Hello,

We run the automation workshop of a vocational college. Each trainee builds and programs a small desktop robot arm with a gripper. We need 50 kits a year.

The arm moves hollow plastic blocks, 28 mm cubes, between open trays. The heaviest weighs 17 g. It has to pick them off the bench anywhere from 120 to 200 mm from its turning axis, over a swing of at least 150°. It should also hold the heaviest block still at any stretch while the class talks. The slope at which the hand comes down doesn't matter. A 150° swing may take 4 s.

The arm is bolted to our bench plates, which have four M4 holes evenly spaced on a 140 mm circle. Power and commands come through one USB-C socket, 5 V and 7.5 W. On a plain charger it should repeat a stored sequence. Trainees will block it with their hands, and that must harm neither the arm nor the port. Expect four hours of use a week for a school year, in dry rooms up to 35 °C.

The kits go out by post. No piece may be larger than 170 mm square, and the arm with its electronics must stay under 150 g. Trainees have small screwdrivers, soldering irons and the usual electronics bench gear.

Parts and materials should cost no more than 40 euros a kit.

You can count on a normal prototype and small-series trade around us: sheet-metal and laser shops, turning and milling, moulders, several kinds of 3D printing, woodworking, circuit-board assembly, and the usual catalogue suppliers of screws, motors and electronics.

Regards,
Head of the automation workshop

**Design reasoning**

**What 17 g at the end of the arm means**

The block is light, but the lever is long. Picking at 200 mm with the shoulder 10.7 mm ahead of the turning axis needs about 190 mm from shoulder to block. The worst load is the arm stretched level, and the brief wants it held there. The supply sets the other limit: 7.5 W at 5 V is 1.5 A for everything.

**Three axes and no wrist**

Turning, shoulder and elbow place a block anywhere in the band. A wrist would only set the hand's slope, which is free, and would put another 9 g servo near the end of the lever. I leave it out.

The upper arm is 115 mm between axes. The forearm is 79.6 mm to the finger pivots, and the pads touch a block about 28 mm further on. At 200 mm the elbow is then bent to about 114° and the forearm dips 41°, so the hand comes down from above. At 120 mm the elbow is at 57° and the dip is 76°. Both lie inside the elbow's range of 30° to 210°.

**The shoulder decides the motor**

With estimated masses, the upper arm is 11 g at 57 mm from the shoulder, the forearm with two servos 31 g at 157 mm, and the fingers 4 g at 210 mm. That makes 0.062 N m. The block, taken at the middle of the pads, adds 0.017 × 9.81 × 0.227 = 0.038 N m and the leads about 0.004, so 0.104 N m in all.

A 9 g hobby servo stalls at 0.177 N m. I allow half of that, 0.0885 N m, for a long hold, so full stretch is 18% over. I weigh three ways out:

- **A standard-size servo at the shoulder.** It weighs about 40 g and stalls near 1 A. With three small ones at 0.36 A, that is 2.1 A against 1.5 A.
- **A counterweight.** It swings below the shoulder, which stands 39.5 mm above the bench, so its lever can't be longer than that. The missing 0.0155 N m then takes 40 g, which brings the 115 g arm to 155 g.
- **The elbow servo moved down to the turret, with a rod.** The rod takes the forearm's moment off the shoulder, which keeps 43 g at 115 mm and 11 g at 57 mm, or 0.055 N m. That would hold the block, but it adds a rod, levers and more pins with play.

For the load alone the rod is the better answer. I still keep four equal 9 g servos directly on their joints, because that needs the fewest pieces and suits the price, but the shortfall at full stretch can't stay. Before release, the model that follows needs a torsion spring between turret and upper arm that lifts the level arm with 0.03 N m and leaves the servo 0.104 − 0.03 = 0.074 N m; the model doesn't have this spring yet, room for it has to be found at the shoulder, and an arm must then hold 17 g at full stretch.

The other axes have room. The elbow needs 0.035 N m: 31 g at 42 mm, 4 g at 95 mm and 17 g at 112 mm. Turning the stretched arm, about 0.0021 kg m², up to 60°/s in 0.25 s takes 0.009 N m.

**Holding shoulder and elbow on both sides**

A servo shaft alone would carry the arm as a cantilever in a plastic bush. At shoulder and elbow the upper arm is therefore a fork. One plate sits on the servo's horn, and the other turns on a 4.6 mm pin in line with the shaft. The plates are 13 × 2 mm. Under the horn 1.1 mm remains. If one plate of only that thickness took the full stall torque, it would see 177 / (1.1 × 13² / 6) = 5.7 MPa, which is little for PLA.

The turning axis has no second bearing. The yaw servo hangs shaft down in the turret, and its horn is clamped into the base by a disc from below. Its bush takes the whole tilting moment, about 0.11 N m. A thrust ring would relieve it, at the price of another fitted piece. I leave it out and list the bush as a weak spot.

**Two fingers from one servo**

A single moving jaw would push each block sideways against the fixed one. Parallel jaws would meet the block flat, but they need extra links and pins. I gear two fingers together, with teeth of module 1, 16 to the full circle, on centres 16 mm apart. One finger sits on the servo, the other on a pin. Both axes stand in the forearm, which fixes the tooth spacing.

On a 28 mm block each finger stands open by 28°, so the pads touch with their inner edges. At half of stall each finger gets 0.044 N m, or 0.044 / 0.0283 = 1.6 N at the pad. With friction of 0.3, two pads hold 0.94 N against a weight of 0.17 N.

**Why everything is printed**

At 40 euros and 50 kits, the year's whole budget is 2,000 euros. One simple mould would use it up. Laser-cut sheet is cheap, but the servo pockets and crossed axes would become many small plates and screws. Filament printing makes each link in one piece. PLA is stiff, prints flat without much warping, and softens well above 35 °C.

Printing asks for these things:

- The upper arm prints on edge, so its layers run along both plates.
- The turret prints on its near wall, so both servo pockets open upward.
- Base, forearm and fingers print on their top faces, with horn recesses, servo seats and pads up.
- Pivot bores, sockets and screw holes are drilled to size.
- The pins print upright for a round journal. A steel screw runs through each, because layers across a pin are weak.

The base is a 5 mm plate with a ring, four spokes and four ears, 152 mm across.

**One socket for power and commands**

Four stalled servos draw 4 × 0.36 = 1.44 A, and the logic 0.03 A. The controller is a small two-layer board with an STM32F042. It reads what the port offers and powers the servos only from 1.5 A upward. A computer port then commands the arm, and a charger plays the stored moves.

The servo supply passes a 1.5 A resettable fuse and a soft-starting switch. The controller stops closing the gripper when the current has risen by 0.18 A. It opens the switch on a stall, or after 1 s above 1 A.

The joints' own ranges would let the hand strike base and bench. At every step of a move the controller therefore works out the height of fingertips and gripper servo from the shoulder, elbow and finger angles, and refuses a step that brings either below 10 mm. The base with M4 cap screws in its ears stands 5 + 4 = 9 mm high. A block is gripped 20 mm up, which leaves the lowest point of the hand 11 mm above the bench, so the limit allows every pick.

Servos, horns, screws and heat-shrink sleeves are bought.

**Leads through the joints**

The elbow and gripper leads run down through openings in the upper arm's four rungs. All four leads lie in a loop on the bench behind the base, which gives the slack for turning. The two long ones are spliced, since 240 mm is too short. The cores are soldered straight into the board, which saves plugs.

**Putting it together**

A servo tester centres each servo before its horn goes on. The turret gets its two servos and the forearm gets its servos and fingers. The horn and its clamp go into the base, the turret is pressed on, and its shaft screw is driven from beneath. The upper arm passes the shoulder horn 1.2 mm to the side, shifts onto it, and takes two screws, a pin and the pin's screw. The forearm joins in the same way. Threading and soldering come last. A servo can be changed with a screwdriver, but its lead must be unsoldered.

**Check against the brief**

- Pick from 120 to 200 mm: met by the joint angles above.
- Swing of 150°: met. The range is 180°, less up to 9° for the horn's tooth position.
- Hold 17 g at any stretch: missed. At full stretch the arm holds 10 g for long and 17 g only in passing. At 200 mm from the turning axis, 17 g sits about at the working limit. The torsion spring has to mend both, to be tested.
- 150° in 4 s: met, about 2.8 s at 60°/s.
- 28 mm blocks: met. The heels open to 56 mm.
- Open trays: not shown. I have to ask the college for their wall height and the room beside each block.
- Four M4 on 140 mm: met, with 4.5 mm holes.
- 5 V, 7.5 W: not shown. All servos stalled draw a nominal 1.47 A, only 2% under the limit. Short peaks when a servo reverses come on top and are to be tested. The switch must become one that limits the servo current below 1.47 A, as the logic takes 0.03 A ahead of it.
- Computer commands and stored sequence: provided for, to be tested with the firmware.
- Blocking by hand: to be tested, gears included. One blocked servo draws 0.36 A, so the firmware must recognise a stall well below 1 A.
- A school year's use: to be tested. Bushes and gears are plastic.
- 35 °C: met for the room, as PLA softens at about 55 °C. Servo heat in long holds is to be tested; if the pockets get that warm, they must be printed in PETG.
- Pieces within 170 mm: met, 152 mm.
- Under 150 g: met, 115 g estimated.
- Trainees' tools: met, with a servo tester.
- 40 euros: not costed. Printing, four equal small servos and soldered leads serve it, but a priced parts list is needed before release.
- 50 kits a year: met, at about one set of ten small prints a week.

Weak spots still open:

- The yaw bush carries all the tilt. If it wears loose in the year's test, the thrust ring must go in.
- There is no brake; only gear friction holds the arm without power. How it sinks when the switch opens is to be tried with the spring.
- The soldered leads have no strain relief, and the board lies loose on the bench, where a metal plate can short it. It needs an insulating holder with a lead clamp, which isn't drawn yet.
- An unbolted arm tips when stretched.
- Only the controller keeps the hand off base and bench; no stop in the joints does. Its firmware has to prove this first.

design.py (build123d, millimetres) builds the pieces and their assembly, and ends with product, the parts list, where each made piece names the folder of its shop programs. Its other words: bodies: what moves as one, the first standing still; joints: a tree, each at 0 in the pose drawn; loose: taken away before the rest moves; stops: copies that meet at the end of a range; couples: gears, screws, belts and cables; cables: drawn only; order: each copy with the way it comes from, and how far; show: about six seconds of the product at work; stands: false if it is held, hung or bolted down; mounted: what a wall, door or bench holds; prop: only held or worked on; yearly: how many are made in a year; spec: the ratings, loads, sizes and flows of such a product; turn: leaves its place by turning; drives: what moves each axis; tools: tool points with their payload. Part 1 of 2:

FILE: design.py
"""A printed desktop arm with yaw, shoulder, elbow and a geared gripper, on four 9 g servos."""

import math

from build123d import *


HEADING = -59  # of the arm, from the +x spoke
LEAN = 27  # upper arm, behind upright
DIP = 20.5  # forearm, below level
OPENING = 13  # each finger, from shut

# Micro servo, SG90 size: shaft along z, bottom on z = 0, motor end toward +x
SERVO_W = 11.8
SERVO_NOSE, SERVO_TAIL = 5.8, 16.5  # shaft to the output end and to the motor end
SERVO_MID = (SERVO_TAIL - SERVO_NOSE) / 2
CAP_H, CASE_H, TOWER_H, SHAFT_H = 4.5, 22.3, 26.2, 29  # the lead leaves at the cap's joint
EAR_Z, EAR_T, EAR_SPAN, EAR_PITCH, EAR_HOLE, EAR_SLIT = 16, 2.3, 32.2, 27.8, 2.2, 1.2
EAR_HOLES = (SERVO_MID - EAR_PITCH / 2, SERVO_MID + EAR_PITCH / 2)
TOWER_D, SIDE_TOWER_D, SIDE_TOWER_X = 11.5, 5.6, 6
SPLINE_D, SPLINE_ROOT, SPLINE_TEETH = 4.8, 4.4, 20
OUTPUT_GEAR_D, OUTPUT_GEAR_T, TOWER_ROOF, SHAFT_FOOT, BUSH_PLAY = 9.6, 2.6, 1.2, 12.5, 0.05  # the output inside its case
CASE_CORNER, CAP_BEVEL, SEAM = 0.6, (3, 1.5), 0.2
CASE_SCREW_D, CASE_SCREW_INSET, CASE_SCREW_SUNK, CASE_SCREW_WELL = 2, 1.7, 1.5, 2.4
CORE_D = 1.1  # one core of the flat lead

# Servo horns: the hub's underside on z = 0, the arm along +x
HORN_Z = 26.6  # on the servo
HORN_HUB_D, HORN_H, HORN_T, HORN_REACH, HORN_TIP_D = 6.9, 3.7, 1.5, 19.4, 4
HORN_CUP_D, HORN_CUP = 4.2, 0.4
HORN_HOLES = (7.2, 9.6, 12, 14.4, 16.8)
HORN_TOP = HORN_Z + HORN_H
CROSS_REACH = 9  # the cross horn's short arms

# Self-tapping screws (diameter, length) and their holes
EAR_SCREW, SHAFT_SCREW, ARM_SCREW, PIN_SCREW = (2, 8), (2, 5), (2, 7), (1.7, 14)
HORN_SCREW = (1.4, 3)  # through the upper arm into a horn, whose 1.5 of thickness is all the thread it gets
BASE_SCREW, BASE_PILOT, BASE_SINK_D = (2, 6), 1.5, 4.2  # countersunk, up through the horn clamp; their tips come through the hub's top
EAR_PILOT, EAR_PILOT_DEPTH = 1.6, 7
HORN_PILOT, HORN_CLEAR, HORN_SCREW_R = 1.1, 1.6, HORN_HOLES[2]
PIN_PILOT, PIN_PILOT_DEPTH = 1.35, 5.5
SCREW_CLEAR, HEAD_ROOM_D, HEAD_ROOM = 2.2, 4.2, 1.7  # for a 2 mm screw and its pan head

# Room in the prints, on each side
POCKET_PLAY, HORN_PLAY, KEY_PLAY, END_PLAY = 0.2, 0.2, 0.1, 0.3  # a horn that its recess alone turns is a push fit
PIVOT_PLAY, SOCKET_PLAY = 0.1, 0.05  # eyes and sockets are drilled to size
EDGE, LEAD_IN = 0.4, 0.3

# Pivot pin: the head's underside on z = 0
PIN_D, PIN_L, PIN_HEAD_D, PIN_HEAD_H = 4.6, 8.9, 6.4, 2.2  # the length is that of the full diameter
PIN_BORE, PIN_CUP_D, PIN_CUP = 2, 3.7, 1.4  # a screw runs through it
POINT = 0.3  # length of a 118 degree drill point, in diameters; the pin ends in this cone, and its screw draws it to the middle of the socket
EYE_D, SOCKET_D = PIN_D + 2 * PIVOT_PLAY, PIN_D + 2 * SOCKET_PLAY

# Base
BASE_T, RING_D, RING_BORE, HUB_D, SPOKE_W, BASE_EDGE = 5, 119, 90, 40, 20, 0.6
FOOT_PCD, FOOT_HOLE, FOOT_R, FOOT_ROOT_W = 140, 4.5, 6, 25  # ISO 273 clearance for M4 table screws
CLAMP_D, CLAMP_T, CLAMP_BITE = 32, 1.8, 0.1  # the disc under the cross horn; the horn stands proud of its recess, so that the disc presses on it
CLAMP_SCREW_R, CLAMP_SCREW_ANGLES = 12, (270, 65, 115)
HUB_BORE = HORN_HUB_D + 2 * KEY_PLAY

# The frame round a servo that lies on its side, at shoulder and elbow; y runs from the upper arm's middle
FRAME_H, END_WALL = 12.2, 5.8
FRAME_NEAR, FRAME_INNER, FRAME_SEAT = -16.8, -13.6, 7.2  # near wall outside and inside; the ears' seat
POCKET_X0, POCKET_X1 = -SERVO_NOSE - POCKET_PLAY, SERVO_TAIL + POCKET_PLAY
POCKET_HALF = SERVO_W / 2 + POCKET_PLAY
FRAME_X0, FRAME_X1 = POCKET_X0 - END_WALL, POCKET_X1 + END_WALL
SERVO_Y = FRAME_SEAT - EAR_Z
NOTCH_W, NOTCH_PAST = 7, 2.2  # for the lead
BOSS_D, BOSS_TIP_D, BOSS_H = 11.4, 5, 4.2  # behind the pin's socket

# Turret
YAW_GAP = 1  # gear tower to base
YAW_Z = BASE_T + YAW_GAP + TOWER_H
CLAMP_TOP = YAW_Z - HORN_TOP
SHOULDER_X, SHOULDER_Z, ARM_Y = 2 * SERVO_MID, 39.5, -1.2
HOUSING_W, TRAY_CORNER = 17, 2.5
WINDOW_X0, WINDOW_Z0 = -2, 22
SLOT_W, SLOT_H = 5.4, 3.8
REAR_BEVEL, REAR_BEVEL_Y = 4, -9  # room for the leads when the arm leans back

# Upper arm: the shoulder at the origin, the elbow along +x
UPPER_L, PLATE_W, PLATE_T, FORK_W, WAIST_W = 115, 13, 2, 45.2, 19.6
FORK_L, WAIST_X = 25, 46
RUNGS = (FORK_L, WAIST_X, UPPER_L - WAIST_X, UPPER_L - FORK_L)
RUNG_T = 1.8
RUNG_WINDOW, RUNG_CORNER, RUNG_BAR = (11, 9), 1, 3.5  # for the leads; the lowest is open to the rear
FORK_GAP, EYE_BOSS_D = 1.5, 12  # a boss behind each eye stops the plate on the frame when the fork is squeezed
EYE_BOSS_H = FORK_W / 2 - PLATE_T + FRAME_NEAR - FORK_GAP
PIN_Y = -FORK_W / 2 - END_PLAY

# Forearm: the elbow at the origin, the gripper along +x
CRANK_X0, CRANK_X1, MID_NEAR, MID_FAR, SIDE_WALL = 32, 46, -8.4, 10.8, 2
WINDOW_X, RIB_X, RIB_T = 24.5, 44.4, 2
FLARE_X0, FLARE_X1, HEAD_FAR = 54, 61, 16.4
HEAD_X0, HEAD_X1, HEAD_NEAR = 75.5, 91.6, -13.4
GRIP_X, GRIP_Y, GRIP_Z = 79.6, 7.4, -19  # the gripper servo's shaft and bottom
POST_NEAR, SKIRT_FAR = 4, 4.6  # the post of its rear ear; the skirt before its front ear
GROOVE_Y, GROOVE_W, GROOVE_H, KEEPER_MOUTH = 3.5, 5, 3, 2  # the gripper lead's way in the underside

# Fingers, shut: the pivot at the origin, y outward, the underside on z = 0
MODULE, TEETH, PRESSURE_ANGLE, BACKLASH, GEAR_CENTRES = 1, 16, 20, 0.15, 16
IDLER_PHASE, TOOTHED = 9.5, (90, 345)  # the first tooth; the arc that has teeth
FLANK_LEAD = 0.4  # degrees: the driven teeth lead, so that the backlash is taken up when the pads meet
MESHING, MESH_DROP = (185, 300), 1.6  # the teeth that carry load reach below the finger
FINGER_Z, FINGER_T, PAD_DROP = 9.7, 4.4, 4.2
FINGER_OUT, FINGER_HEEL, KNEE_X, TIP_X, TIP_W, PAD_L = 7.2, 2, 23, 36.8, 1.8, 9
FINGER_ROOT, FINGER_KNEE, FINGER_CHIN = (6, -2.4), (21.4, -0.6), (26, -4.7)  # the inner edge
FINGER_HORN_ANGLE = 13
IDLER_Y, IDLER_CUP_D, IDLER_CUP, IDLER_BOSS_D = GRIP_Y - GEAR_CENTRES, 7.4, 2.9, 9
IDLER_GAP = 0.1  # under the boss, and again between the rim of the pin's head and the cup's drilled floor
IDLER_PIN_Z = FINGER_Z + FINGER_T - IDLER_CUP - POINT * (IDLER_CUP_D - PIN_HEAD_D) + IDLER_GAP

# Controller board: its middle at the origin, the USB-C socket toward -x, two rows of holes on the 2.54 grid
BOARD_L, BOARD_W, BOARD_T, BOARD_CORNER = 41, 18, 1.6, 1
HOLE_PITCH, HOLE_ROWS, HOLES_IN_ROW, WIRE_HOLE = 2.54, 15.24, 15, 1
BOARD_AT, BOARD_ANGLE = (-51.2, 67.6, 1.1), -62  # it stands on its socket's legs and its wires
NEAR_ROW, FAR_ROW = ([((k - (HOLES_IN_ROW - 1) / 2) * HOLE_PITCH, side * HOLE_ROWS / 2) for k in range(HOLES_IN_ROW)] for side in (-1, 1))
# ground, 5 V and signal of each servo, in the order yaw, shoulder, elbow, gripper
LEAD_HOLES = [(NEAR_ROW[11 + k], NEAR_ROW[7 + k], FAR_ROW[9 + k]) for k in (1, 3, 0, 2)]

# Heat-shrink sleeves on the splices that lengthen the elbow's and the gripper's leads beyond their 240 mm
SLEEVE_D, SLEEVE_BORE, SLEEVE_L, SLEEVE_PITCH = 1.9, CORE_D, 10, 2.5  # as shrunk on the core
SLEEVE_SOLD, SLEEVE_FREE = 1.6, 0.8  # the bore as sold, and when shrunk on nothing

CUBE, CUBE_AT, CUBE_ANGLE = 28, (87.6, -67.7), -6

UP = (Align.CENTER, Align.CENTER, Align.MIN)
DOWN = (Align.CENTER, Align.CENTER, Align.MAX)


def polar(r, degrees):
    return r * math.cos(math.radians(degrees)), r * math.sin(math.radians(degrees))


def across(x, y, z=0):
    """A plane at that point whose normal is +y."""
    return Plane((x, y, z), x_dir=(1, 0, 0), z_dir=(0, 1, 0))


def span(x0, x1, y0, y1, z0, z1):
    return Solid.make_box(x1 - x0, y1 - y0, z1 - z0, Plane((x0, y0, z0)))


def spline_outline():
    step = 180 / SPLINE_TEETH
    with BuildSketch() as outline:
        Polygon(*[polar((SPLINE_ROOT if k % 2 else SPLINE_D) / 2, k * step) for k in range(2 * SPLINE_TEETH)], align=None)
    return outline.sketch


def horn_outline(arms, play=0.0):
    """The hub with a tapered arm for each (direction, reach)."""
    hub, tip = HORN_HUB_D / 2 + play, HORN_TIP_D / 2 + play
    with BuildSketch() as outline:
        for direction, reach in arms:
            length = reach - HORN_TIP_D / 2
            touch = math.degrees(math.acos((hub - tip) / length))
            x, y = polar(tip, touch)
            with BuildSketch(mode=Mode.PRIVATE) as arm:
                with BuildLine():
                    ThreePointArc(polar(hub, touch), (-hub, 0), polar(hub, -touch))
                    Line(polar(hub, -touch), (length + x, -y))
                    ThreePointArc((length + x, -y), (length + tip, 0), (length + x, y))
                    Line((length + x, y), polar(hub, touch))
                make_face()
            add(arm.sketch, rotation=direction)
    return outline.sketch


SINGLE_ARM = [(0, HORN_REACH)]
CROSS_ARMS = [(0, HORN_REACH), (180, HORN_REACH), (90, CROSS_REACH), (270, CROSS_REACH)]


def horn_recess(arms, depth, play=HORN_PLAY):
    """The room for a horn from z = 0 upward, with a lead-in at its mouth."""
    with BuildPart() as recess:
        extrude(horn_outline(arms, play), amount=depth)
        for arm in arms:
            loft([horn_outline([arm], play + LEAD_IN), Pos(0, 0, LEAD_IN) * horn_outline([arm], play)], ruled=True)
    return recess.part


def pilot(d, depth):
    """A blind hole from z = 0 downward, with its drill's point."""
    with BuildPart() as hole:
        with BuildSketch(Plane.XZ):
            Polygon((0, 0), (0, -depth - POINT * d), (d / 2, -depth), (d / 2, 0), align=None)
        revolve(axis=Axis.Z)
    return hole.part


def pin_socket(depth):
    """The seat of a pivot pin from z = 0 downward: lead-in, socket, conical floor and the screw's pilot hole."""
    with BuildPart() as socket:
        with BuildSketch(Plane.XZ):
            r = SOCKET_D / 2
            Polygon((0, 0), (0, -depth - POINT * SOCKET_D), (r, -depth), (r, -LEAD_IN), (r + LEAD_IN, 0), align=None)
        revolve(axis=Axis.Z)
        add(pilot(PIN_PILOT, depth + PIN_PILOT_DEPTH))
    return socket.part


def side_socket(x, y, z):
    """The plane of a pin's socket in a frame's near wall, looking out of it."""
    return Plane((x, y + FRAME_NEAR, z), x_dir=(1, 0, 0), z_dir=(0, -1, 0))


PIN_SEAT = PIN_L - POINT * (SOCKET_D - PIN_D)
SIDE_SOCKET = PIN_Y + PIN_SEAT - FRAME_NEAR
IDLER_SOCKET = FRAME_H / 2 - IDLER_PIN_Z + PIN_SEAT
CLAMP_SCREWS = [polar(CLAMP_SCREW_R, angle) for angle in CLAMP_SCREW_ANGLES]


def make_base():
    with BuildPart() as base:
        with BuildSketch():
            Circle(RING_D / 2)
            Circle(RING_BORE / 2, mode=Mode.SUBTRACT)
            Circle(HUB_D / 2)
            for angle in (0, 90):
                Rectangle((RING_D + RING_BORE) / 2, SPOKE_W, rotation=angle)
            with BuildSketch(mode=Mode.PRIVATE) as foot:
                root = Vector(math.sqrt(RING_D**2 - FOOT_ROOT_W**2) / 2, FOOT_ROOT_W / 2)
                way = root - Vector(FOOT_PCD / 2, 0)
                x, y = polar(FOOT_R, math.degrees(math.atan2(way.Y, way.X) - math.acos(FOOT_R / way.length)))
                with BuildLine():
                    Polyline((FOOT_PCD / 2 + x, y), root, (root.X, -root.Y), (FOOT_PCD / 2 + x, -y))
                    ThreePointArc((FOOT_PCD / 2 + x, -y), (FOOT_PCD / 2 + FOOT_R, 0), (FOOT_PCD / 2 + x, y))
                make_face()
            with PolarLocations(0, 4):
                add(foot.sketch)
            with PolarLocations(FOOT_PCD / 2, 4):
                Circle(FOOT_HOLE / 2, mode=Mode.SUBTRACT)
        extrude(amount=BASE_T)
        chamfer(base.edges().group_by(Axis.Z)[-1], BASE_EDGE)
        chamfer(base.edges().group_by(Axis.Z)[0], EDGE)
        # the horn clamp's pocket and the cross horn's recess in the underside
        Cylinder(CLAMP_D / 2 + POCKET_PLAY, CLAMP_TOP + CLAMP_BITE, align=UP, mode=Mode.SUBTRACT)
        Cone(CLAMP_D / 2 + POCKET_PLAY + LEAD_IN, CLAMP_D / 2 + POCKET_PLAY, LEAD_IN, align=UP, mode=Mode.SUBTRACT)
        add(horn_recess(CROSS_ARMS, CLAMP_TOP + HORN_T, KEY_PLAY), mode=Mode.SUBTRACT)
        Hole(HUB_BORE / 2)
        with Locations(*CLAMP_SCREWS):
            Hole(BASE_PILOT / 2)
    return base.part


def make_horn_clamp():
    # the disc carries the cross horn from below and presses its four arms into the base
    with BuildPart() as clamp:
        Cylinder(CLAMP_D / 2, CLAMP_T, align=DOWN)
        chamfer(clamp.edges().filter_by(GeomType.CIRCLE), LEAD_IN)
        Hole(HEAD_ROOM_D / 2)
        with Locations(*[Plane((x, y, -CLAMP_T), z_dir=(0, 0, -1)) for x, y in CLAMP_SCREWS]):
            CounterSinkHole(SCREW_CLEAR / 2, BASE_SINK_D / 2, counter_sink_angle=90)
    return clamp.part


def make_turret():
    seat, roof = YAW_Z - EAR_Z, YAW_Z + POCKET_PLAY
    floor, top = SHOULDER_Z - FRAME_H / 2, SHOULDER_Z + FRAME_H / 2
    half, lead_y, slot_z = HOUSING_W / 2, ARM_Y + SERVO_Y + CAP_H, YAW_Z - CAP_H
    with BuildPart() as turret:
        # the shoulder servo's tray on the yaw servo's housing
        add(span(FRAME_X0, FRAME_X1, ARM_Y + FRAME_NEAR, ARM_Y + FRAME_SEAT, roof, top))
        fillet(turret.edges().filter_by(Axis.Z).group_by(Axis.Y)[0], TRAY_CORNER)
        add(span(FRAME_X0, FRAME_X1, -half, half, seat, floor))
        add(span(POCKET_X0, POCKET_X1, ARM_Y + FRAME_INNER, half, floor, top), mode=Mode.SUBTRACT)
        add(span(POCKET_X1, FRAME_X1, lead_y - NOTCH_W / 2, lead_y + NOTCH_W / 2, SHOULDER_Z - NOTCH_PAST, top), mode=Mode.SUBTRACT)
        # the yaw servo slides in from the far side, its lead in the rear slot
        add(span(POCKET_X0, POCKET_X1, -POCKET_HALF, half, seat, roof), mode=Mode.SUBTRACT)
        add(span(FRAME_X0, POCKET_X0, -SLOT_W / 2, half, slot_z - SLOT_H / 2, slot_z + SLOT_H / 2), mode=Mode.SUBTRACT)
        mouths = turret.edges().filter_by(Axis.Z).filter_by_position(Axis.X, POCKET_X0 - LEAD_IN, POCKET_X1 + LEAD_IN).filter_by_position(Axis.Y, FRAME_SEAT + ARM_Y - LEAD_IN, HOUSING_W)
        chamfer(mouths.filter_by(lambda edge: edge.length > SLOT_H / 2), LEAD_IN)
        # front slot and side window
        add(span(POCKET_X1, FRAME_X1, -SLOT_W / 2, SLOT_W / 2, slot_z - SLOT_H / 2, slot_z + SLOT_H / 2), mode=Mode.SUBTRACT)
        add(span(WINDOW_X0, POCKET_X1, -half, -POCKET_HALF, WINDOW_Z0, roof), mode=Mode.SUBTRACT)
        # the bevel that the leads lie on
        with BuildSketch(across(FRAME_X0, REAR_BEVEL_Y, top)):
            Polygon((0, 0), (REAR_BEVEL, 0), (0, REAR_BEVEL), align=None)
        extrude(amount=half - REAR_BEVEL_Y, mode=Mode.SUBTRACT)
        # the shoulder pin's boss and socket
        with Locations(across(SHOULDER_X, ARM_Y + FRAME_INNER, SHOULDER_Z)):
            Cone(BOSS_D / 2, BOSS_TIP_D / 2, BOSS_H, align=UP)
        with Locations(side_socket(SHOULDER_X, ARM_Y, SHOULDER_Z)):
            add(pin_socket(SIDE_SOCKET), mode=Mode.SUBTRACT)
        # pilot holes of the ear screws
        with Locations(*[across(SHOULDER_X - x, ARM_Y + FRAME_SEAT, SHOULDER_Z) for x in EAR_HOLES], *[Plane((x, 0, seat), z_dir=(0, 0, -1)) for x in EAR_HOLES]):
            add(pilot(EAR_PILOT, EAR_PILOT_DEPTH), mode=Mode.SUBTRACT)
    return turret.part


def make_upper_arm():
    fork, waist, past, horn_y = FORK_W / 2, WAIST_W / 2, PLATE_W, SERVO_Y + HORN_TOP
    side = list(zip((-past, *RUNGS, UPPER_L + past), (fork, fork, waist, waist, fork, fork)))
    with BuildPart() as arm:
        # the outside: cranked in plan, round at both eyes, edges broken
        with BuildSketch():
            Polygon(*[(x, -y) for x, y in side], *side[::-1], align=None)
            room = offset(amount=-PLATE_T, kind=Kind.INTERSECTION, mode=Mode.PRIVATE)
        extrude(amount=PLATE_W / 2, both=True)
        with BuildSketch(across(UPPER_L / 2, 0)):
            SlotCenterToCenter(UPPER_L, PLATE_W)
        extrude(amount=FORK_W, both=True, mode=Mode.INTERSECT)
        chamfer(arm.edges().filter_by(Axis.Z, reverse=True).filter_by(Axis.Y, reverse=True), LEAD_IN)
        # two plates remain, with a rung at each crank
        with BuildSketch():
            add(room)
            with Locations(*[(x, 0) for x in RUNGS]):
                Rectangle(RUNG_T, FORK_W, mode=Mode.SUBTRACT)
        extrude(amount=PLATE_W, both=True, mode=Mode.SUBTRACT)
        # the leads' notch in the lowest rung, and their windows in the others
        with BuildSketch(Plane.YZ.offset(RUNGS[0])):
            with Locations((0, RUNG_BAR)):
                RectangleRounded(RUNG_WINDOW[0], PLATE_W, RUNG_CORNER)
        extrude(amount=RUNG_T, both=True, mode=Mode.SUBTRACT)
        with BuildSketch(Plane.YZ.offset(RUNGS[1] - RUNG_T)):
            RectangleRounded(*RUNG_WINDOW, RUNG_CORNER)
        extrude(amount=UPPER_L - RUNGS[1], mode=Mode.SUBTRACT)
        for x, direction in ((0, 0), (UPPER_L, 180)):
            # near plate: the pin's eye with its boss
            with Locations(across(x, PLATE_T - fork)):
                Cone(EYE_BOSS_D / 2, EYE_BOSS_D / 2 - EYE_BOSS_H, EYE_BOSS_H, align=UP)
            with Locations(Plane((x, -fork, 0), x_dir=(1, 0, 0), z_dir=(0, -1, 0))):
                CounterSinkHole(EYE_D / 2, EYE_D / 2 + LEAD_IN, PLATE_T + EYE_BOSS_H + 1, 90)
            # far plate: the horn's recess, a spigot that fills the horn's cup under the arm screw, and both screws' holes
            with Locations(across(x, fork - PLATE_T)):
                add(horn_recess(SINGLE_ARM, horn_y - fork + PLATE_T), rotation=(0, 0, direction), mode=Mode.SUBTRACT)
            with Locations(across(x, horn_y)):
                Cylinder(HORN_CUP_D / 2 - HORN_PLAY, HORN_CUP, align=DOWN)
            with Locations(across(x, fork)):
                Hole(SCREW_CLEAR / 2, PLATE_T)
                with Locations(polar(HORN_SCREW_R, direction)):
                    Hole(HORN_CLEAR / 2, PLATE_T)
    return arm.part


def make_forearm():
    top, near_in, far_in = FRAME_H / 2, MID_NEAR + SIDE_WALL, MID_FAR - SIDE_WALL
    rear, front = GRIP_X - POCKET_X1, GRIP_X - POCKET_X0  # the gripper servo's pocket
    left, right, seat = GRIP_Y - POCKET_HALF, GRIP_Y + POCKET_HALF, GRIP_Z + EAR_Z + EAR_T
    post, lead_y = rear - END_WALL, SERVO_Y + CAP_H
    with BuildPart() as arm:
        with BuildSketch():
            Polygon((FRAME_X0, FRAME_NEAR), (CRANK_X0, FRAME_NEAR), (CRANK_X1, MID_NEAR), (HEAD_X0, MID_NEAR), (HEAD_X0, HEAD_NEAR), (HEAD_X1, HEAD_NEAR),
                    (HEAD_X1, HEAD_FAR), (FLARE_X1, HEAD_FAR), (FLARE_X0, MID_FAR), (FRAME_X1, MID_FAR), (FRAME_X1, FRAME_SEAT),
                    (POCKET_X1, FRAME_SEAT), (POCKET_X1, FRAME_INNER), (POCKET_X0, FRAME_INNER), (POCKET_X0, FRAME_SEAT), (FRAME_X0, FRAME_SEAT), align=None)
            # two windows; the second runs on into the gripper servo's pocket
            Polygon((WINDOW_X, FRAME_INNER), (CRANK_X0 - SIDE_WALL / 2, FRAME_INNER), (RIB_X, near_in), (RIB_X, far_in), (WINDOW_X, far_in), align=None, mode=Mode.SUBTRACT)
            Polygon((RIB_X + RIB_T, near_in), (HEAD_X0 - SIDE_WALL, near_in), (HEAD_X0 - SIDE_WALL, left), (front, left), (front, right), (rear, right),
                    (rear, POST_NEAR), (post, POST_NEAR), (post, far_in), (RIB_X + RIB_T, far_in), align=None, mode=Mode.SUBTRACT)
        extrude(amount=top, both=True)
        chamfer(arm.edges().group_by(Axis.Z)[0] + arm.edges().group_by(Axis.Z)[-1], EDGE)
        # the step under the head, which the gripper servo's ears lie against
        add(span(post, GRIP_X - SERVO_MID + EAR_SPAN / 2 + POCKET_PLAY, left, HEAD_FAR, -top, seat), mode=Mode.SUBTRACT)
        add(span(front, HEAD_X1, SKIRT_FAR, HEAD_FAR, -top, seat), mode=Mode.SUBTRACT)
        # the elbow lead's notch
        add(span(FRAME_X0, POCKET_X0, lead_y - NOTCH_W / 2, lead_y + NOTCH_W / 2, -top, NOTCH_PAST), mode=Mode.SUBTRACT)
        # the gripper lead's groove, where the top rung closes on the forearm, and its keeper in the rib, which it enters edgewise
        with BuildSketch(Plane.YZ.offset(POCKET_X1)):
            with Locations((GROOVE_Y, -top)):
                Rectangle(GROOVE_W, 2 * GROOVE_H)
        extrude(amount=WINDOW_X - POCKET_X1, mode=Mode.SUBTRACT)
        keeper = [(KEEPER_MOUTH / 2, 0), (KEEPER_MOUTH / 2, EDGE), (GROOVE_W / 2, EDGE + (GROOVE_W - KEEPER_MOUTH) / 2), (GROOVE_W / 2, GROOVE_H)]
        with BuildSketch(Plane((RIB_X, GROOVE_Y, -top), x_dir=(0, 1, 0), z_dir=(1, 0, 0))):
            Polygon(*keeper, *[(-y, z) for y, z in keeper[::-1]], align=None)
        extrude(amount=RIB_T, mode=Mode.SUBTRACT)
        # sockets of the elbow pin and the idler finger's pin
        with Locations(across(0, FRAME_INNER)):
            Cone(BOSS_D / 2, BOSS_TIP_D / 2, BOSS_H, align=UP)
        with Locations(side_socket(0, 0, 0)):
            add(pin_socket(SIDE_SOCKET), mode=Mode.SUBTRACT)
        with Locations((GRIP_X, IDLER_Y, top)):
            add(pin_socket(IDLER_SOCKET), mode=Mode.SUBTRACT)
        # pilot holes of the ear screws
        with Locations(*[across(x, FRAME_SEAT) for x in EAR_HOLES]):
            add(pilot(EAR_PILOT, EAR_PILOT_DEPTH), mode=Mode.SUBTRACT)
        with Locations(*[(GRIP_X - x, GRIP_Y) for x in EAR_HOLES]):
            Hole(EAR_PILOT / 2)
    return arm.part


def tooth_outline():
    """One involute tooth along +x."""
    pitch, angle = MODULE * TEETH / 2, math.radians(PRESSURE_ANGLE)
    base, tip, root = pitch * math.cos(angle), pitch + MODULE, pitch - 1.25 * MODULE
    involute = lambda r: math.tan(math.acos(base / r)) - math.acos(base / r)
    half = lambda r: math.degrees((math.pi * MODULE - BACKLASH) / 4 / pitch + involute(pitch) - involute(r))
    radii = [base + (tip - base) * k / 4 for k in range(5)]
    with BuildSketch() as tooth:
        with BuildLine():
            for side in (1, -1):
                Polyline((0, 0), polar(root, side * (half(base) + 1)), polar(base, side * half(base)))
                Spline(*[polar(r, side * half(r)) for r in radii])
            ThreePointArc(polar(tip, half(tip)), (tip, 0), polar(tip, -half(tip)))
        make_face()
    return tooth.sketch


def finger_blank(phase):
    """A finger with its toothed hub; the underside ramps down to a deep pad."""
    pad, step = -GEAR_CENTRES / 2, 360 / TEETH
    teeth = [angle for angle in (phase + k * step for k in range(TEETH)) if TOOTHED[0] < angle < TOOTHED[1]]
    meshing = [angle for angle in teeth if MESHING[0] < angle < MESHING[1]]
    with BuildPart() as finger:
        with BuildSketch(Plane.XY.offset(-PAD_DROP)):
            Polygon((0, 0), FINGER_ROOT, FINGER_KNEE, FINGER_CHIN, (TIP_X - PAD_L, pad), (TIP_X, pad), (TIP_X, pad + TIP_W), (KNEE_X, FINGER_OUT), (-FINGER_HEEL, FINGER_OUT), align=None)
        extrude(amount=PAD_DROP + FINGER_T)
        chamfer(finger.edges().group_by(Axis.Z)[-1], LEAD_IN)
        with BuildSketch(Plane.YZ):
            Polygon((pad + TIP_W, -PAD_DROP), (FINGER_OUT, -PAD_DROP), (FINGER_OUT, 0), (FINGER_KNEE[1], 0), align=None)
        extrude(amount=TIP_X, both=True, mode=Mode.SUBTRACT)
        add(span(-TIP_X, FINGER_KNEE[0], pad, FINGER_OUT, -PAD_DROP, 0), mode=Mode.SUBTRACT)
        with BuildSketch() as wheel:
            Circle(MODULE * (TEETH / 2 - 1.25))
            for angle in teeth:
                add(tooth_outline(), rotation=angle)
        extrude(amount=FINGER_T)
        with BuildSketch():
            add(wheel.sketch)
            Polygon((0, 0), *[polar(GEAR_CENTRES, angle) for angle in (meshing[0] - step / 2, *meshing, meshing[-1] + step / 2)], align=None, mode=Mode.INTERSECT)
            Circle(HORN_HUB_D / 2 + HORN_PLAY + 2 * LEAD_IN, mode=Mode.SUBTRACT)
        extrude(amount=-MESH_DROP)
    return finger.part


def make_driven_finger():
    floor = GRIP_Z + HORN_TOP - FINGER_Z
    with BuildPart() as finger:
        add(finger_blank(IDLER_PHASE + 180 / TEETH - FLANK_LEAD))
        # the horn's recess, which takes the whole thickness of its arm, and a spigot that fills its cup
        add(horn_recess(SINGLE_ARM, floor, KEY_PLAY), rotation=(0, 0, FINGER_HORN_ANGLE), mode=Mode.SUBTRACT)
        with Locations((0, 0, floor)):
            Cylinder(HORN_CUP_D / 2 - HORN_PLAY, HORN_CUP, align=DOWN)
        # a black screw, flush with the top, clamps hub and horn on the shaft
        with Locations((0, 0, FINGER_T)):
            CounterBoreHole(SCREW_CLEAR / 2, HEAD_ROOM_D / 2, HEAD_ROOM)
    return finger.part


def make_idler_finger():
    with BuildPart() as finger:
        add(finger_blank(IDLER_PHASE))
        mirror(about=Plane.XZ, mode=Mode.REPLACE)
        # the spacer boss that stands on the forearm
        Cylinder(IDLER_BOSS_D / 2, FINGER_Z - FRAME_H / 2 - IDLER_GAP, align=DOWN)
        with Locations((0, 0, FINGER_T)):
            add(pilot(IDLER_CUP_D, IDLER_CUP), mode=Mode.SUBTRACT)
            Hole(EYE_D / 2)
    return finger.part


def make_pivot_pin():
    with BuildPart() as pin:
        Cylinder(PIN_HEAD_D / 2, PIN_HEAD_H, align=UP)
        Cylinder(PIN_D / 2, PIN_L, align=DOWN)
        with Locations((0, 0, -PIN_L)):
            Cone(0, PIN_D / 2, POINT * PIN_D, align=DOWN)
        chamfer(pin.edges().group_by(Axis.Z)[-1], LEAD_IN)
        with Locations((0, 0, PIN_HEAD_H)):
            CounterBoreHole(PIN_BORE / 2, PIN_CUP_D / 2, PIN_CUP)
    return pin.part


def make_controller_board():
    with BuildPart() as board:
        with BuildSketch():
            RectangleRounded(BOARD_L, BOARD_W, BOARD_CORNER)
            with Locations(*NEAR_ROW, *FAR_ROW):
                Circle(WIRE_HOLE / 2, mode=Mode.SUBTRACT)
        extrude(amount=BOARD_T)
    return board.part


def make_cube():
    with BuildPart() as cube:
        Box(CUBE, CUBE, CUBE, align=UP)
        chamfer(cube.edges(), EDGE)
    return cube.part


def make_sleeve():
    with BuildPart() as sleeve:
        Cylinder(SLEEVE_D / 2, SLEEVE_L, align=UP)
        Hole(SLEEVE_BORE / 2)
    return sleeve.part


def make_servo_case():
    length = SERVO_NOSE + SERVO_TAIL
    with BuildPart() as case:
        with BuildSketch(Plane.XZ):
            Polygon((-SERVO_NOSE, 0), (SERVO_TAIL - CAP_BEVEL[0], 0), (SERVO_TAIL, CAP_BEVEL[1]), (SERVO_TAIL, CASE_H), (-SERVO_NOSE, CASE_H), align=None)
        extrude(amount=SERVO_W / 2, both=True)
        fillet(case.edges().filter_by(Axis.Z), CASE_CORNER)
        # the joints of bottom cap, middle case and top case
        for z in (CAP_H, EAR_Z - SEAM):
            with BuildSketch(Plane((SERVO_MID, 0, z))):
                Rectangle(length, SERVO_W)
                RectangleRounded(length - 2 * SEAM, SERVO_W - 2 * SEAM, CASE_CORNER - SEAM, mode=Mode.SUBTRACT)
            extrude(amount=SEAM, mode=Mode.SUBTRACT)
        # ears with their slit holes
        with BuildSketch(Plane((SERVO_MID, 0, EAR_Z))):
            RectangleRounded(EAR_SPAN, SERVO_W, CASE_CORNER)
            with GridLocations(EAR_PITCH, 0, 2, 1):
                Circle(EAR_HOLE / 2, mode=Mode.SUBTRACT)
            with GridLocations(EAR_SPAN, 0, 2, 1):
                Rectangle(EAR_SPAN - EAR_PITCH, EAR_SLIT, mode=Mode.SUBTRACT)
        extrude(amount=EAR_T)
        # gear tower
        with BuildSketch(Plane.XY.offset(CASE_H)):
            Circle(TOWER_D / 2)
            with Locations((SIDE_TOWER_X, 0)):
                Circle(SIDE_TOWER_D / 2)
        extrude(amount=TOWER_H - CASE_H)
        chamfer(case.edges().group_by(Axis.Z)[-1], LEAD_IN)
        # the bush and the output gear's room
        with Locations((0, 0, TOWER_H - TOWER_ROOF + BUSH_PLAY)):
            Cylinder(OUTPUT_GEAR_D / 2 + POCKET_PLAY, OUTPUT_GEAR_T + 2 * BUSH_PLAY, align=DOWN, mode=Mode.SUBTRACT)
        with Locations((0, 0, SHAFT_FOOT)):
            Cylinder(SPLINE_D / 2 + BUSH_PLAY, TOWER_H, align=UP, mode=Mode.SUBTRACT)
        # four case screws, sunk in the bottom's corners
        with Locations((SERVO_MID, 0, 0)):
            with GridLocations(length - 2 * CASE_SCREW_INSET, SERVO_W - 2 * CASE_SCREW_INSET, 2, 2):
                Cylinder(CASE_SCREW_WELL / 2, CASE_SCREW_WELL, align=UP, mode=Mode.SUBTRACT)
                with Locations((0, 0, CASE_SCREW_SUNK)):
                    Cylinder(CASE_SCREW_D / 2, CASE_SCREW_WELL, align=UP)
        # the lead's opening
        with Locations((-SERVO_NOSE, 0, CAP_H)):
            Box(2 * CORE_D, 3 * CORE_D + 2 * SEAM, CORE_D + 2 * SEAM, mode=Mode.SUBTRACT)
    return case.part


def make_servo_output():
    with BuildPart() as output:
        with Locations((0, 0, TOWER_H - TOWER_ROOF)):
            Cylinder(OUTPUT_GEAR_D / 2, OUTPUT_GEAR_T, align=DOWN)
        with Locations((0, 0, HORN_Z)):
            Cylinder(SPLINE_D / 2, HORN_Z - SHAFT_FOOT - BUSH_PLAY, align=DOWN)
        with BuildSketch(Plane.XY.offset(HORN_Z)):
            add(spline_outline())
        extrude(amount=SHAFT_H - HORN_Z)
        with Locations((0, 0, SHAFT_H)):
            add(pilot(EAR_PILOT, SHAFT_SCREW[1] + 1), mode=Mode.SUBTRACT)
    return output.part


def horn(arms):
    with BuildPart() as part:
        Cylinder(HORN_HUB_D / 2, HORN_H - HORN_T, align=UP)
        with BuildSketch(Plane.XY.offset(HORN_H)):
            add(horn_outline(arms))
            with Locations(*[polar(r, direction) for direction, reach in arms for r in HORN_HOLES if r < reach]):
                Circle(HORN_PILOT / 2, mode=Mode.SUBTRACT)
        extrude(amount=-HORN_T)
        with BuildSketch():
            add(spline_outline())
        extrude(amount=SHAFT_H - HORN_Z, mode=Mode.SUBTRACT)
        with Locations((0, 0, HORN_H)):
            CounterBoreHole(EAR_HOLE / 2, HORN_CUP_D / 2, HORN_CUP)
    return part.part


def make_single_horn():
    return horn(SINGLE_ARM)


def make_cross_horn():
    return horn(CROSS_ARMS)


def tapping_screw(d, length):
    """Pan head with a cross recess; the head's underside on z = 0."""
    head, high = 0.95 * d, 0.83 * d
    with BuildPart() as screw:
        with BuildSketch(Plane.XZ):
            Polygon((0, -length), (0.1 * d, -length), (d / 2, 0.8 * d - length), (d / 2, 0), (head, 0), (head, high), (0, high), align=None)
        revolve(axis=Axis.Z)
        fillet(screw.edges().filter_by(GeomType.CIRCLE).sort_by(Axis.Z)[-1], 0.35 * d)
        with Locations((0, 0, high)):
            for angle in (0, 90):
                Box(d, 0.25 * d, 0.5 * d, rotation=(0, 0, angle), align=DOWN, mode=Mode.SUBTRACT)
    return screw.part


def countersunk_screw(d, length):
    """Flat head with a cross recess; the head's top on z = 0."""
    with BuildPart() as screw:
        with BuildSketch(Plane.XZ):
            Polygon((0, -length), (0.05 * d, -length), (d / 2, 1.2 * d - length), (d / 2, -d / 2), (d, 0), (0, 0), align=None)
        revolve(axis=Axis.Z)
        for angle in (0, 90):
            Box(d, 0.25 * d, 0.4 * d, rotation=(0, 0, angle), align=DOWN, mode=Mode.SUBTRACT)
    return screw.part

# Where the links lie
TURRET = Rot(0, 0, HEADING)
UPPER = TURRET * Pos(SHOULDER_X, ARM_Y, SHOULDER_Z) * Rot(0, -90 - LEAN, 0)
FORE = UPPER * Pos(UPPER_L, 0, 0) * Rot(0, 90 + LEAN + DIP, 0)
DRIVEN = FORE * Pos(GRIP_X, GRIP_Y, FINGER_Z) * Rot(0, 0, OPENING)
IDLER = FORE * Pos(GRIP_X, IDLER_Y, FINGER_Z) * Rot(0, 0, -OPENING)
BOARD = Pos(*BOARD_AT) * Rot(0, 0, BOARD_ANGLE)

# Cases and outputs, in the order yaw, shoulder, elbow, gripper
CASES = [
    TURRET * Pos(0, 0, YAW_Z) * Rot(180, 0, 0),
    TURRET * across(SHOULDER_X, ARM_Y + SERVO_Y, SHOULDER_Z).location * Rot(0, 0, 180),
    FORE * across(0, SERVO_Y).location,
    FORE * Pos(GRIP_X, GRIP_Y, GRIP_Z) * Rot(0, 0, 180),
]
OUTPUTS = [
    Pos(0, 0, YAW_Z) * Rot(180, 0, 0),
    UPPER * across(0, SERVO_Y).location,
    UPPER * across(UPPER_L, SERVO_Y).location * Rot(0, 0, 180),
    DRIVEN * Pos(0, 0, GRIP_Z - FINGER_Z) * Rot(0, 0, FINGER_HORN_ANGLE),
]
PINS = [
    TURRET * Pos(SHOULDER_X, ARM_Y + PIN_Y, SHOULDER_Z) * Rot(90, 0, 0),
    FORE * Pos(0, PIN_Y, 0) * Rot(90, 0, 0),
    FORE * Pos(GRIP_X, IDLER_Y, IDLER_PIN_Z),
]

# The elbow's and the gripper's splices hang behind the turret: the cores run along z, side by side along x
SPLICES = [TURRET * Plane((-17, -7.5, 42), x_dir=(0, 1, 0), z_dir=(-1, 0, -2)).location, TURRET * Plane((-27, -3, 34.5), x_dir=(1, 0, -1), z_dir=(-1, 0, -1)).location]

if __name__ == "__main__":
    case, output, single_horn, pin, sleeve = make_servo_case(), make_servo_output(), make_single_horn(), make_pivot_pin(), make_sleeve()
    ear_screw, shaft_screw, arm_screw, pin_screw = (tapping_screw(*size) for size in (EAR_SCREW, SHAFT_SCREW, ARM_SCREW, PIN_SCREW))
    base_screw, horn_screw = countersunk_screw(*BASE_SCREW), tapping_screw(*HORN_SCREW)
    assembly = Compound(children=[
        Pos() * make_base(),  # Base-1
        Pos(0, 0, CLAMP_TOP) * make_horn_clamp(),  # Horn clamp-1
        TURRET * make_turret(),  # Turret-1
        UPPER * make_upper_arm(),  # Upper arm-1
        FORE * make_forearm(),  # Forearm-1
        DRIVEN * make_driven_finger(),  # Driven finger-1
        IDLER * make_idler_finger(),  # Idler finger-1
        *[place * pin for place in PINS],  # Pivot pin
        CASES[0] * case,  # Yaw servo case-1
        OUTPUTS[0] * output,  # Yaw servo output-1
        *[place * case for place in CASES[1:]],  # Servo case
        *[place * output for place in OUTPUTS[1:]],  # Servo output
        OUTPUTS[0] * Pos(0, 0, HORN_Z) * make_cross_horn(),  # Cross horn-1
        *[place * Pos(0, 0, HORN_Z) * single_horn for place in OUTPUTS[1:]],  # Single horn
        *[place * Pos(x, 0, EAR_Z + EAR_T) * ear_screw for place in CASES[:3] for x in EAR_HOLES],  # Ear screw
        *[CASES[3] * Pos(x, 0, EAR_Z) * Rot(180, 0, 0) * ear_screw for x in EAR_HOLES],  # Ear screw
        OUTPUTS[0] * Pos(0, 0, HORN_TOP - HORN_CUP) * shaft_screw,  # Shaft screw-1
        *[place * Pos(0, 0, FORK_W / 2 - SERVO_Y) * arm_screw for place in OUTPUTS[1:3]],  # Arm screw
        *[Pos(x, y, CLAMP_TOP - CLAMP_T + BASE_SINK_D / 2 - BASE_SCREW[0]) * Rot(180, 0, 0) * base_screw for x, y in CLAMP_SCREWS],  # Base screw
        *[place * Pos(HORN_SCREW_R, 0, FORK_W / 2 - SERVO_Y) * horn_screw for place in OUTPUTS[1:3]],  # Horn screw
        DRIVEN * Pos(0, 0, FINGER_T - HEAD_ROOM) * arm_screw,  # Finger screw-1
        *[place * Pos(0, 0, PIN_HEAD_H - PIN_CUP) * pin_screw for place in PINS],  # Pin screw
        BOARD * make_controller_board(),  # Controller board-1
        *[place * Pos(-SLEEVE_PITCH, 0) * sleeve for place in SPLICES],  # Black sleeve
        *[place * sleeve for place in SPLICES],  # Red sleeve
        *[place * Pos(SLEEVE_PITCH, 0) * sleeve for place in SPLICES],  # Yellow sleeve
        Pos(*CUBE_AT, 0) * Rot(0, 0, CUBE_ANGLE) * make_cube(),  # Cube-1
    ])


def at(place, x=0, y=0, z=0):
    return [round(v, 3) for v in (place * Pos(x, y, z)).position]


def way(place, x, y, z):
    return [round(v, 5) for v in (place * Pos(x, y, z)).position - place.position]


def copies(name, *numbers):
    return [f"{name}-{n}" for n in numbers]


def printed(folder, finish):
    return {"folder": folder, "material": "PLA", "finish": finish}


def screw(size, finish="nickel", kind="TAPPING"):
    return {"bought": "{} {}x{}".format(kind, *size), "finish": finish}


def heat_shrink(colour):
    return {"bought": f"heat-shrink sleeve {SLEEVE_SOLD} / {SLEEVE_FREE} x {SLEEVE_L}", "material": "LDPE", "finish": f"{colour} plastic"}


GREY, BLACK = "#77787c plastic", "#18171a plastic"
SERVO = "SG90 9 g micro servo, 4.8 to 6 V, 0.177 N m, with potentiometer"
YAW_SERVO = "SG90 9 g micro servo in a black case, 4.8 to 6 V, 0.177 N m, with potentiometer"
STALL, SPEED = 0.177, 600  # N m, degrees a second; half of stall is the working limit
FAR, NEAR, TOP, UNDER = way(TURRET, 0, 1, 0), way(TURRET, 0, -1, 0), way(FORE, 0, 0, 1), way(FORE, 0, 0, -1)
SHIFT = 1.2  # the upper arm passes the horns so far to the side
SLEEVES = [name for colour in ("Black", "Red", "Yellow") for name in copies(f"{colour} sleeve", 1, 2)]
INCLUDED = 90 - LEAN - DIP  # between upper arm and forearm

LINKS = {"base": Pos(), "turret": TURRET, "upper arm": UPPER, "forearm": FORE}
CORES = ("#4a2217 plastic", "#d23420 plastic", "#eba021 plastic")  # ground, 5 V, signal
BEND = 5  # radius over a solder hole
FLAT = (0, 1, 0)

# Each flat lead from its servo to where its cores part: link, point on it, the way from the brown core to the orange one
LEADS = [
    [("turret", (-14, 0, YAW_Z - CAP_H), (0, -1, 0)), ("turret", (-22, -3, 24.5), (0, -1, 0.6)), ("base", (-28, 16, 12), (0, -1, 1)), ("base", (-40, 14, 8), (0, 0.3, 1)),
     ("base", (-53, 14, 7), (0, 1, 0.1))],
    [("turret", (20.5, -5.2, 39.6), (0, 0.7, 0.5)), ("turret", (26, -4.6, 44.8), (0.25, 1, 0.2)), ("turret", (20.5, -4, 51), FLAT), ("turret", (7, -3, 50.5), FLAT), ("turret", (-4, 2, 48), FLAT),
     ("turret", (-16, 4, 45.5), FLAT), ("base", (-23, 38, 24), (1, 1, -0.4)), ("base", (-34, 41, 13), (0.1, 1, -1)), ("base", (-45, 42.3, 7), (0.5, -0.8, -1))],
    [("forearm", (-11, -4.2, -0.3), (0, 0.4, 1)), ("forearm", (-17, -3, -6.2), FLAT), ("forearm", (-10.5, -1.5, -12.5), FLAT), ("upper arm", (101, -0.5, 4.5), FLAT),
     ("upper arm", (RUNGS[3], -0.5, 0.5), FLAT), ("upper arm", (80, -2, 0), (0, 1, 0.3)), ("upper arm", (RUNGS[2], -1.5, 0.5), (0, 1, 0.5)), ("upper arm", (RUNGS[1], 1, 0.5), FLAT),
     ("upper arm", (35, 1, -0.5), FLAT), ("upper arm", (RUNGS[0], -1, 1.5), FLAT), ("turret", (-5.5, -4.5, 53), FLAT), ("turret", (-12.5, -6.8, 48), FLAT),
     ("base", (-30, 12, 18), (1, 0.5, 1)), ("base", (-41, 10, 11), (0.3, 1, 1)), ("base", (-54, 10, 7.5), FLAT)],
    # the gripper's lead turns under its servo on three core diameters
    [("forearm", (88.7, 7.4, -18.4), FLAT), ("forearm", (86.1, 7.4, -22.3), FLAT), ("forearm", (81.1, 7.5, -21.8), FLAT), ("forearm", (78.5, 7.8, -20.3), FLAT), ("forearm", (72, 9.5, -20.3), FLAT),
     ("forearm", (62, 11, -19), FLAT), ("forearm", (56, 7.5, -11), FLAT), ("forearm", (50, 4, -4.8), FLAT), ("forearm", (RIB_X + RIB_T / 2, GROOVE_Y, -4), FLAT),
     ("forearm", (36, GROOVE_Y, -4), FLAT), ("forearm", (WINDOW_X, GROOVE_Y, -4.4), FLAT), ("forearm", (13.5, GROOVE_Y, -7.9), FLAT), ("forearm", (4.9, 4, -6.7), FLAT),
     ("forearm", (-1.1, 4, -11), FLAT), ("forearm", (2, 4, -16.5), FLAT), ("upper arm", (97, 4, 5.1), FLAT), ("upper arm", (RUNGS[3], 3.2, 0.5), FLAT), ("upper arm", (80, 2, -2), (0, 1, 0.3)),
     ("upper arm", (RUNGS[2], 2, -1.5), (0, 1, 0.5)), ("upper arm", (RUNGS[1], 2.5, -2), FLAT), ("upper arm", (35, 2, -3), FLAT), ("upper arm", (RUNGS[0], 1, -1.5), FLAT),
     ("turret", (-2.5, -0.5, 53), FLAT), ("turret", (-15, -1, 47), (-0.1, 1, 0)), ("base", (-41, 22, 18), (1, -0.2, 0.2)), ("base", (-50, 19, 11), (0.6, 0.4, -1))],
]
# The loop of each core on the table, from there to the board
TAILS = [
    ([(-62, 17, 5), (-72, 27, 1.5), (-77, 40, 1.5), (-68, 51, 4)], [(-62, 19, 6.5), (-74, 30, 3.5), (-80, 46, 4), (-74, 58, 6)], [(-58, 20, 9), (-60, 30, 10), (-56, 43, 10), (-48, 54, 10)]),
    ([(-53, 41, 3), (-64.5, 39.5, 1.5), (-65, 48, 6)], [(-55, 39, 4.5), (-68, 41, 3), (-73, 49, 4.5), (-68, 55, 7)], [(-50, 37, 5.5), (-56.5, 36.5, 5.5), (-58, 43, 7), (-49, 47.5, 10.5)]),
    ([(-65, 15, 4), (-74, 25, 1.5), (-79, 41, 1.5), (-71, 53, 4)], [(-66, 17, 5.5), (-76, 29, 2.5), (-82, 47, 4), (-76, 60, 6)], [(-61, 16, 9), (-63, 28, 9), (-59, 44, 11), (-49, 57, 10)]),
    ([(-59, 21, 6), (-69, 29, 1.5), (-74, 39, 1.5), (-66, 49, 4)], [(-59, 23, 7.5), (-71, 32, 5), (-77, 46, 5.5), (-71, 56.5, 7)], [(-54, 23, 9), (-57, 32, 8), (-54, 42, 8.5), (-48, 52, 9)]),
]


def headings(points, first, last):
    """The direction of a smooth line at each of its points."""
    chords = [b - a for a, b in zip(points, points[1:])]
    middle = [(a * (b.length / a.length) + b * (a.length / b.length)).normalized() for a, b in zip(chords, chords[1:])]
    return [first, *middle, last or chords[-1].normalized()]


def lead(servo, link, stations, splice, tails, holes):
    """The three cores of a servo's lead, from the opening in its case to their holes in the board."""
    out, wide = Vector(way(servo, -1, 0, 0)), Vector(way(servo, 0, 1, 0))
    centre = [Vector(at(servo, CORE_D / 2 - SERVO_NOSE, 0, CAP_H)), *[Vector(at(LINKS[name], *point)) for name, point, _ in stations]]
    hints = [Vector(way(LINKS[name], *side)) for name, _, side in stations]
    hints.insert(0, wide if wide.dot(hints[0]) > 0 else -wide)
    sides = [(hint - heading * hint.dot(heading)).normalized() for hint, heading in zip(hints, headings(centre, out, None))]
    for k, (finish, tail, (x, y)) in enumerate(zip(CORES, tails, holes)):
        points = [point + side * (k - 1) * CORE_D for point, side in zip(centre, sides)]
        hole = Vector(at(BOARD, x, y, BOARD_T))
        toward = Vector(hole.X - tail[-1][0], hole.Y - tail[-1][1]).normalized()
        points += [*map(Vector, tail), hole + (Vector(0, 0, 1) - toward) * BEND, hole]
        links = [link, *[name for name, _, _ in stations], *["base"] * (len(tail) + 2)]
        loose = links.index("base")
        if splice:
            points[loose:loose] = [Vector(at(splice, (k - 1) * SLEEVE_PITCH, 0, z)) for z in (0, SLEEVE_L)]
            links[loose:loose] = ["turret", "turret"]
        ways = headings(points, out, Vector(0, 0, -1))
        ways[-2] = toward
        if splice:
            ways[loose] = ways[loose + 1] = Vector(way(splice, 0, 0, 1))
        yield {"d": CORE_D, "finish": finish, "through": [[name, [round(v, 2) for v in point], [round(v, 3) for v in heading]] for name, point, heading in zip(links, points, ways)]}


PINCH_Z, ABOVE, WIDE, LET_GO, CARRY_STEPS = 20, 30, 58, 3, 12
PICK, CARRY = Vector(*CUBE_AT, PINCH_Z), Vector(-105, -40, 35)
GRIP_SIDE = ARM_Y + GRIP_Y - GEAR_CENTRES / 2
HEEL = Vector(TIP_X - PAD_L, GEAR_CENTRES / 2)  # the pad's inner edge, which touches the cube


def pinch(skew):
    """The grip at which the heels touch a cube that stands askew by so much."""
    half = (CUBE + (FINGER_T + PAD_DROP) * math.sin(math.radians(abs(skew)))) / 2 / math.cos(math.radians(skew))
    return round(math.degrees(math.atan2(HEEL.Y, HEEL.X) + math.asin((half - HEEL.Y) / HEEL.length)) - OPENING, 2)


def reach(spot, level=FINGER_Z - PAD_DROP):
    """Yaw, shoulder and elbow that bring the heels, at that level of the forearm, to both sides of a spot."""
    out = math.hypot(spot.X, spot.Y)
    hand = Vector(GRIP_X + math.sqrt(HEEL.length**2 - (CUBE / 2 - HEEL.Y) ** 2), level)
    goal = Vector(math.sqrt(out**2 - GRIP_SIDE**2) - SHOULDER_X, spot.Z - SHOULDER_Z)
    corner = lambda a, b, opposite: math.degrees(math.acos((a * a + b * b - opposite * opposite) / (2 * a * b)))
    heading = math.degrees(math.atan2(spot.Y, spot.X) - math.asin(GRIP_SIDE / out))
    rise = math.degrees(math.atan2(goal.Y, goal.X)) + corner(UPPER_L, goal.length, hand.length)
    included = corner(UPPER_L, hand.length, goal.length) - math.degrees(math.atan2(hand.Y, hand.X))
    return {"yaw": round(heading - HEADING, 2), "shoulder": round(90 + LEAN - rise, 2), "elbow": round(INCLUDED - included, 2)}


def carry(share):
    """Arm and cube at that share of the way; the cube hangs plumb under the heels' lower corners."""
    arm = reach(PICK + CARRY * share)
    return {**arm, "cube.slide": round(CARRY.length * share, 2), "cube.turn": round(arm["yaw"] + HEADING - CUBE_ANGLE, 2)}


SKEW = carry(0)["cube.turn"]

product = {
    "name": "A 3D-printed desktop robot arm",
    "yearly": 50,
    "pieces": {
        "Base": printed("base", GREY),
        "Horn clamp": printed("horn_clamp", GREY),
        "Turret": printed("turret", BLACK),
        "Upper arm": printed("upper_arm", BLACK),
        "Forearm": printed("forearm", GREY),
        "Driven finger": printed("driven_finger", BLACK),
        "Idler finger": printed("idler_finger", BLACK),
        "Pivot pin": printed("pivot_pin", BLACK),
        "Cube": {"bought": "hollow plastic cube 28 mm, the workpiece", "material": "PLA", "finish": "#b3120f plastic", "grams": 10, "prop": True},
        "Controller board": {"folder": "controller_board", "material": "FR4", "finish": "#16213f plastic"},
        "Yaw servo case": {"bought": YAW_SERVO, "material": "PC", "finish": "#121016 plastic", "grams": 8.6},
        "Yaw servo output": {"bought": YAW_SERVO, "material": "acetal (POM)", "finish": "white plastic", "grams": 0.4},
        "Servo case": {"bought": SERVO, "material": "PC", "finish": "#1c3094 plastic", "grams": 8.6},
        "Servo output": {"bought": SERVO, "material": "acetal (POM)", "finish": "white plastic", "grams": 0.4},
        "Cross horn": {"bought": "cross horn for a micro servo, 20-tooth spline", "material": "PA6", "finish": "white plastic", "grams": 0.5},
        "Single horn": {"bought": "single-arm horn for a micro servo, 20-tooth spline", "material": "PA6", "finish": "white plastic", "grams": 0.25},
        "Ear screw": screw(EAR_SCREW),
        "Shaft screw": screw(SHAFT_SCREW),
        "Arm screw": screw(ARM_SCREW),
        "Base screw": screw(BASE_SCREW, kind="WOOD"),
        "Horn screw": screw(HORN_SCREW),
        "Finger screw": screw(ARM_SCREW, "blackened steel"),
        "Pin screw": screw(PIN_SCREW, "blackened steel"),
        "Black sleeve": heat_shrink("#1c1616"),
        "Red sleeve": heat_shrink("#d43a55"),
        "Yellow sleeve": heat_shrink("#d9bd3a"),
    },
    # the board lies loose on the table and the sleeves hang on their leads; they go with base and turret
    "bodies": {
        "base": ["Base-1", "Horn clamp-1", "Cross horn-1", "Yaw servo output-1", "Shaft screw-1", *copies("Base screw", 1, 2, 3), "Controller board-1"],
        "turret": ["Turret-1", "Yaw servo case-1", "Servo case-1", *copies("Ear screw", 1, 2, 3, 4), "Pivot pin-1", "Pin screw-1", *SLEEVES],
        "upper arm": ["Upper arm-1", *copies("Servo output", 1, 2), *copies("Single horn", 1, 2), *copies("Arm screw", 1, 2), *copies("Horn screw", 1, 2)],
        "forearm": ["Forearm-1", *copies("Servo case", 2, 3), *copies("Ear screw", 5, 6, 7, 8), *copies("Pivot pin", 2, 3), *copies("Pin screw", 2, 3)],
        "driven finger": ["Driven finger-1", "Servo output-3", "Single horn-3", "Finger screw-1"],
        "idler finger": ["Idler finger-1"],
        "cube": ["Cube-1"],
    },
    # the arm's servos turn through 180 degrees, each finger through 60; the controller sets these limits and must keep the hand off base and table
    "joints": [
        {"name": "yaw", "type": "hinge", "on": "base", "moves": "turret", "at": [0, 0, BASE_T], "axis": [0, 0, 1], "range": [-150 - HEADING, 30 - HEADING]},
        {"name": "shoulder", "type": "hinge", "on": "turret", "moves": "upper arm", "at": at(UPPER), "axis": FAR, "range": [LEAN - 90, LEAN + 90]},
        {"name": "elbow", "type": "hinge", "on": "upper arm", "moves": "forearm", "at": at(FORE), "axis": FAR, "range": [INCLUDED - 210, INCLUDED - 30]},
        {"name": "grip", "type": "hinge", "on": "forearm", "moves": "driven finger", "at": at(DRIVEN), "axis": TOP, "range": [-OPENING, 60 - OPENING]},
        {"name": "idler", "type": "hinge", "on": "forearm", "moves": "idler finger", "at": at(IDLER), "axis": TOP, "range": [OPENING - 60, OPENING]},
        {"name": "cube", "type": "turn-slide", "on": "base", "moves": "cube", "at": [*CUBE_AT, 0], "axis": [round(v, 5) for v in CARRY.normalized()], "about": [0, 0, 1],
         "range": {"slide": [0, carry(1)["cube.slide"]], "turn": [carry(1)["cube.turn"], 0]}, "loose": True},
    ],
    "couples": [{"follows": "idler", "drive": "grip", "ratio": -1, "between": ["Idler finger-1", "Driven finger-1"]}],
    "stops": [{"joint": "grip", "at": -OPENING, "between": ["Driven finger-1", "Idler finger-1"]}],
    "drives": [
        {"joint": joint, "by": by, "rated": STALL / 2, "peak": STALL, "speed": SPEED}
        for joint, by in (
            ("yaw", ["Yaw servo case-1", "Yaw servo output-1"]),
            ("shoulder", ["Servo case-1", "Servo output-1"]),
            ("elbow", ["Servo case-2", "Servo output-2"]),
            ("grip", ["Servo case-3", "Servo output-3"]),
        )
    ],
    "tools": [{"on": "Driven finger-1", "at": at(DRIVEN, TIP_X - PAD_L / 2, -GEAR_CENTRES / 2, 0), "payload_kg": 0.017}],
    # The one USB-C socket brings 5 V and the commands. The controller, an STM32F042, reads on the CC lines what the port offers, and powers the servos from 1.5 A on:
    # a computer's USB-C port commands the arm, a charger plays the moves stored last, and on a 0.5 or 0.9 A port it only takes a program
    # Logic rail: 3.3 V, 30 mA, from its own regulator ahead of the fuse; it holds down to 3.5 V at the socket.
    # Servo rail: 5 V through a 1.5 A resettable fuse and a soft-starting switch, with 150 uF behind it; four stalled servos take 4 x 0.36 A.
    # Their return passes a 50 milliohm shunt: the controller stops closing the gripper when the current has risen by 0.18 A, and opens the switch after 1 s above 1 A or on a stall
    # Each servo holds its own motor bridge and potentiometer, and hangs on one three-core lead (28 AWG): ground, 5 V, and 50 Hz pulses.
    # Yaw: M1, pin PB0. Shoulder: M2, PA6. Elbow: M3, PB1. Gripper: M4, PA7. There is no brake or fan; the reset button cuts the servo rail, as does pulling the plug.
    "cables": [core for each in zip(CASES, ("turret", "turret", "forearm", "forearm"), LEADS, (None, None, *SPLICES), TAILS, LEAD_HOLES) for core in lead(*each)],
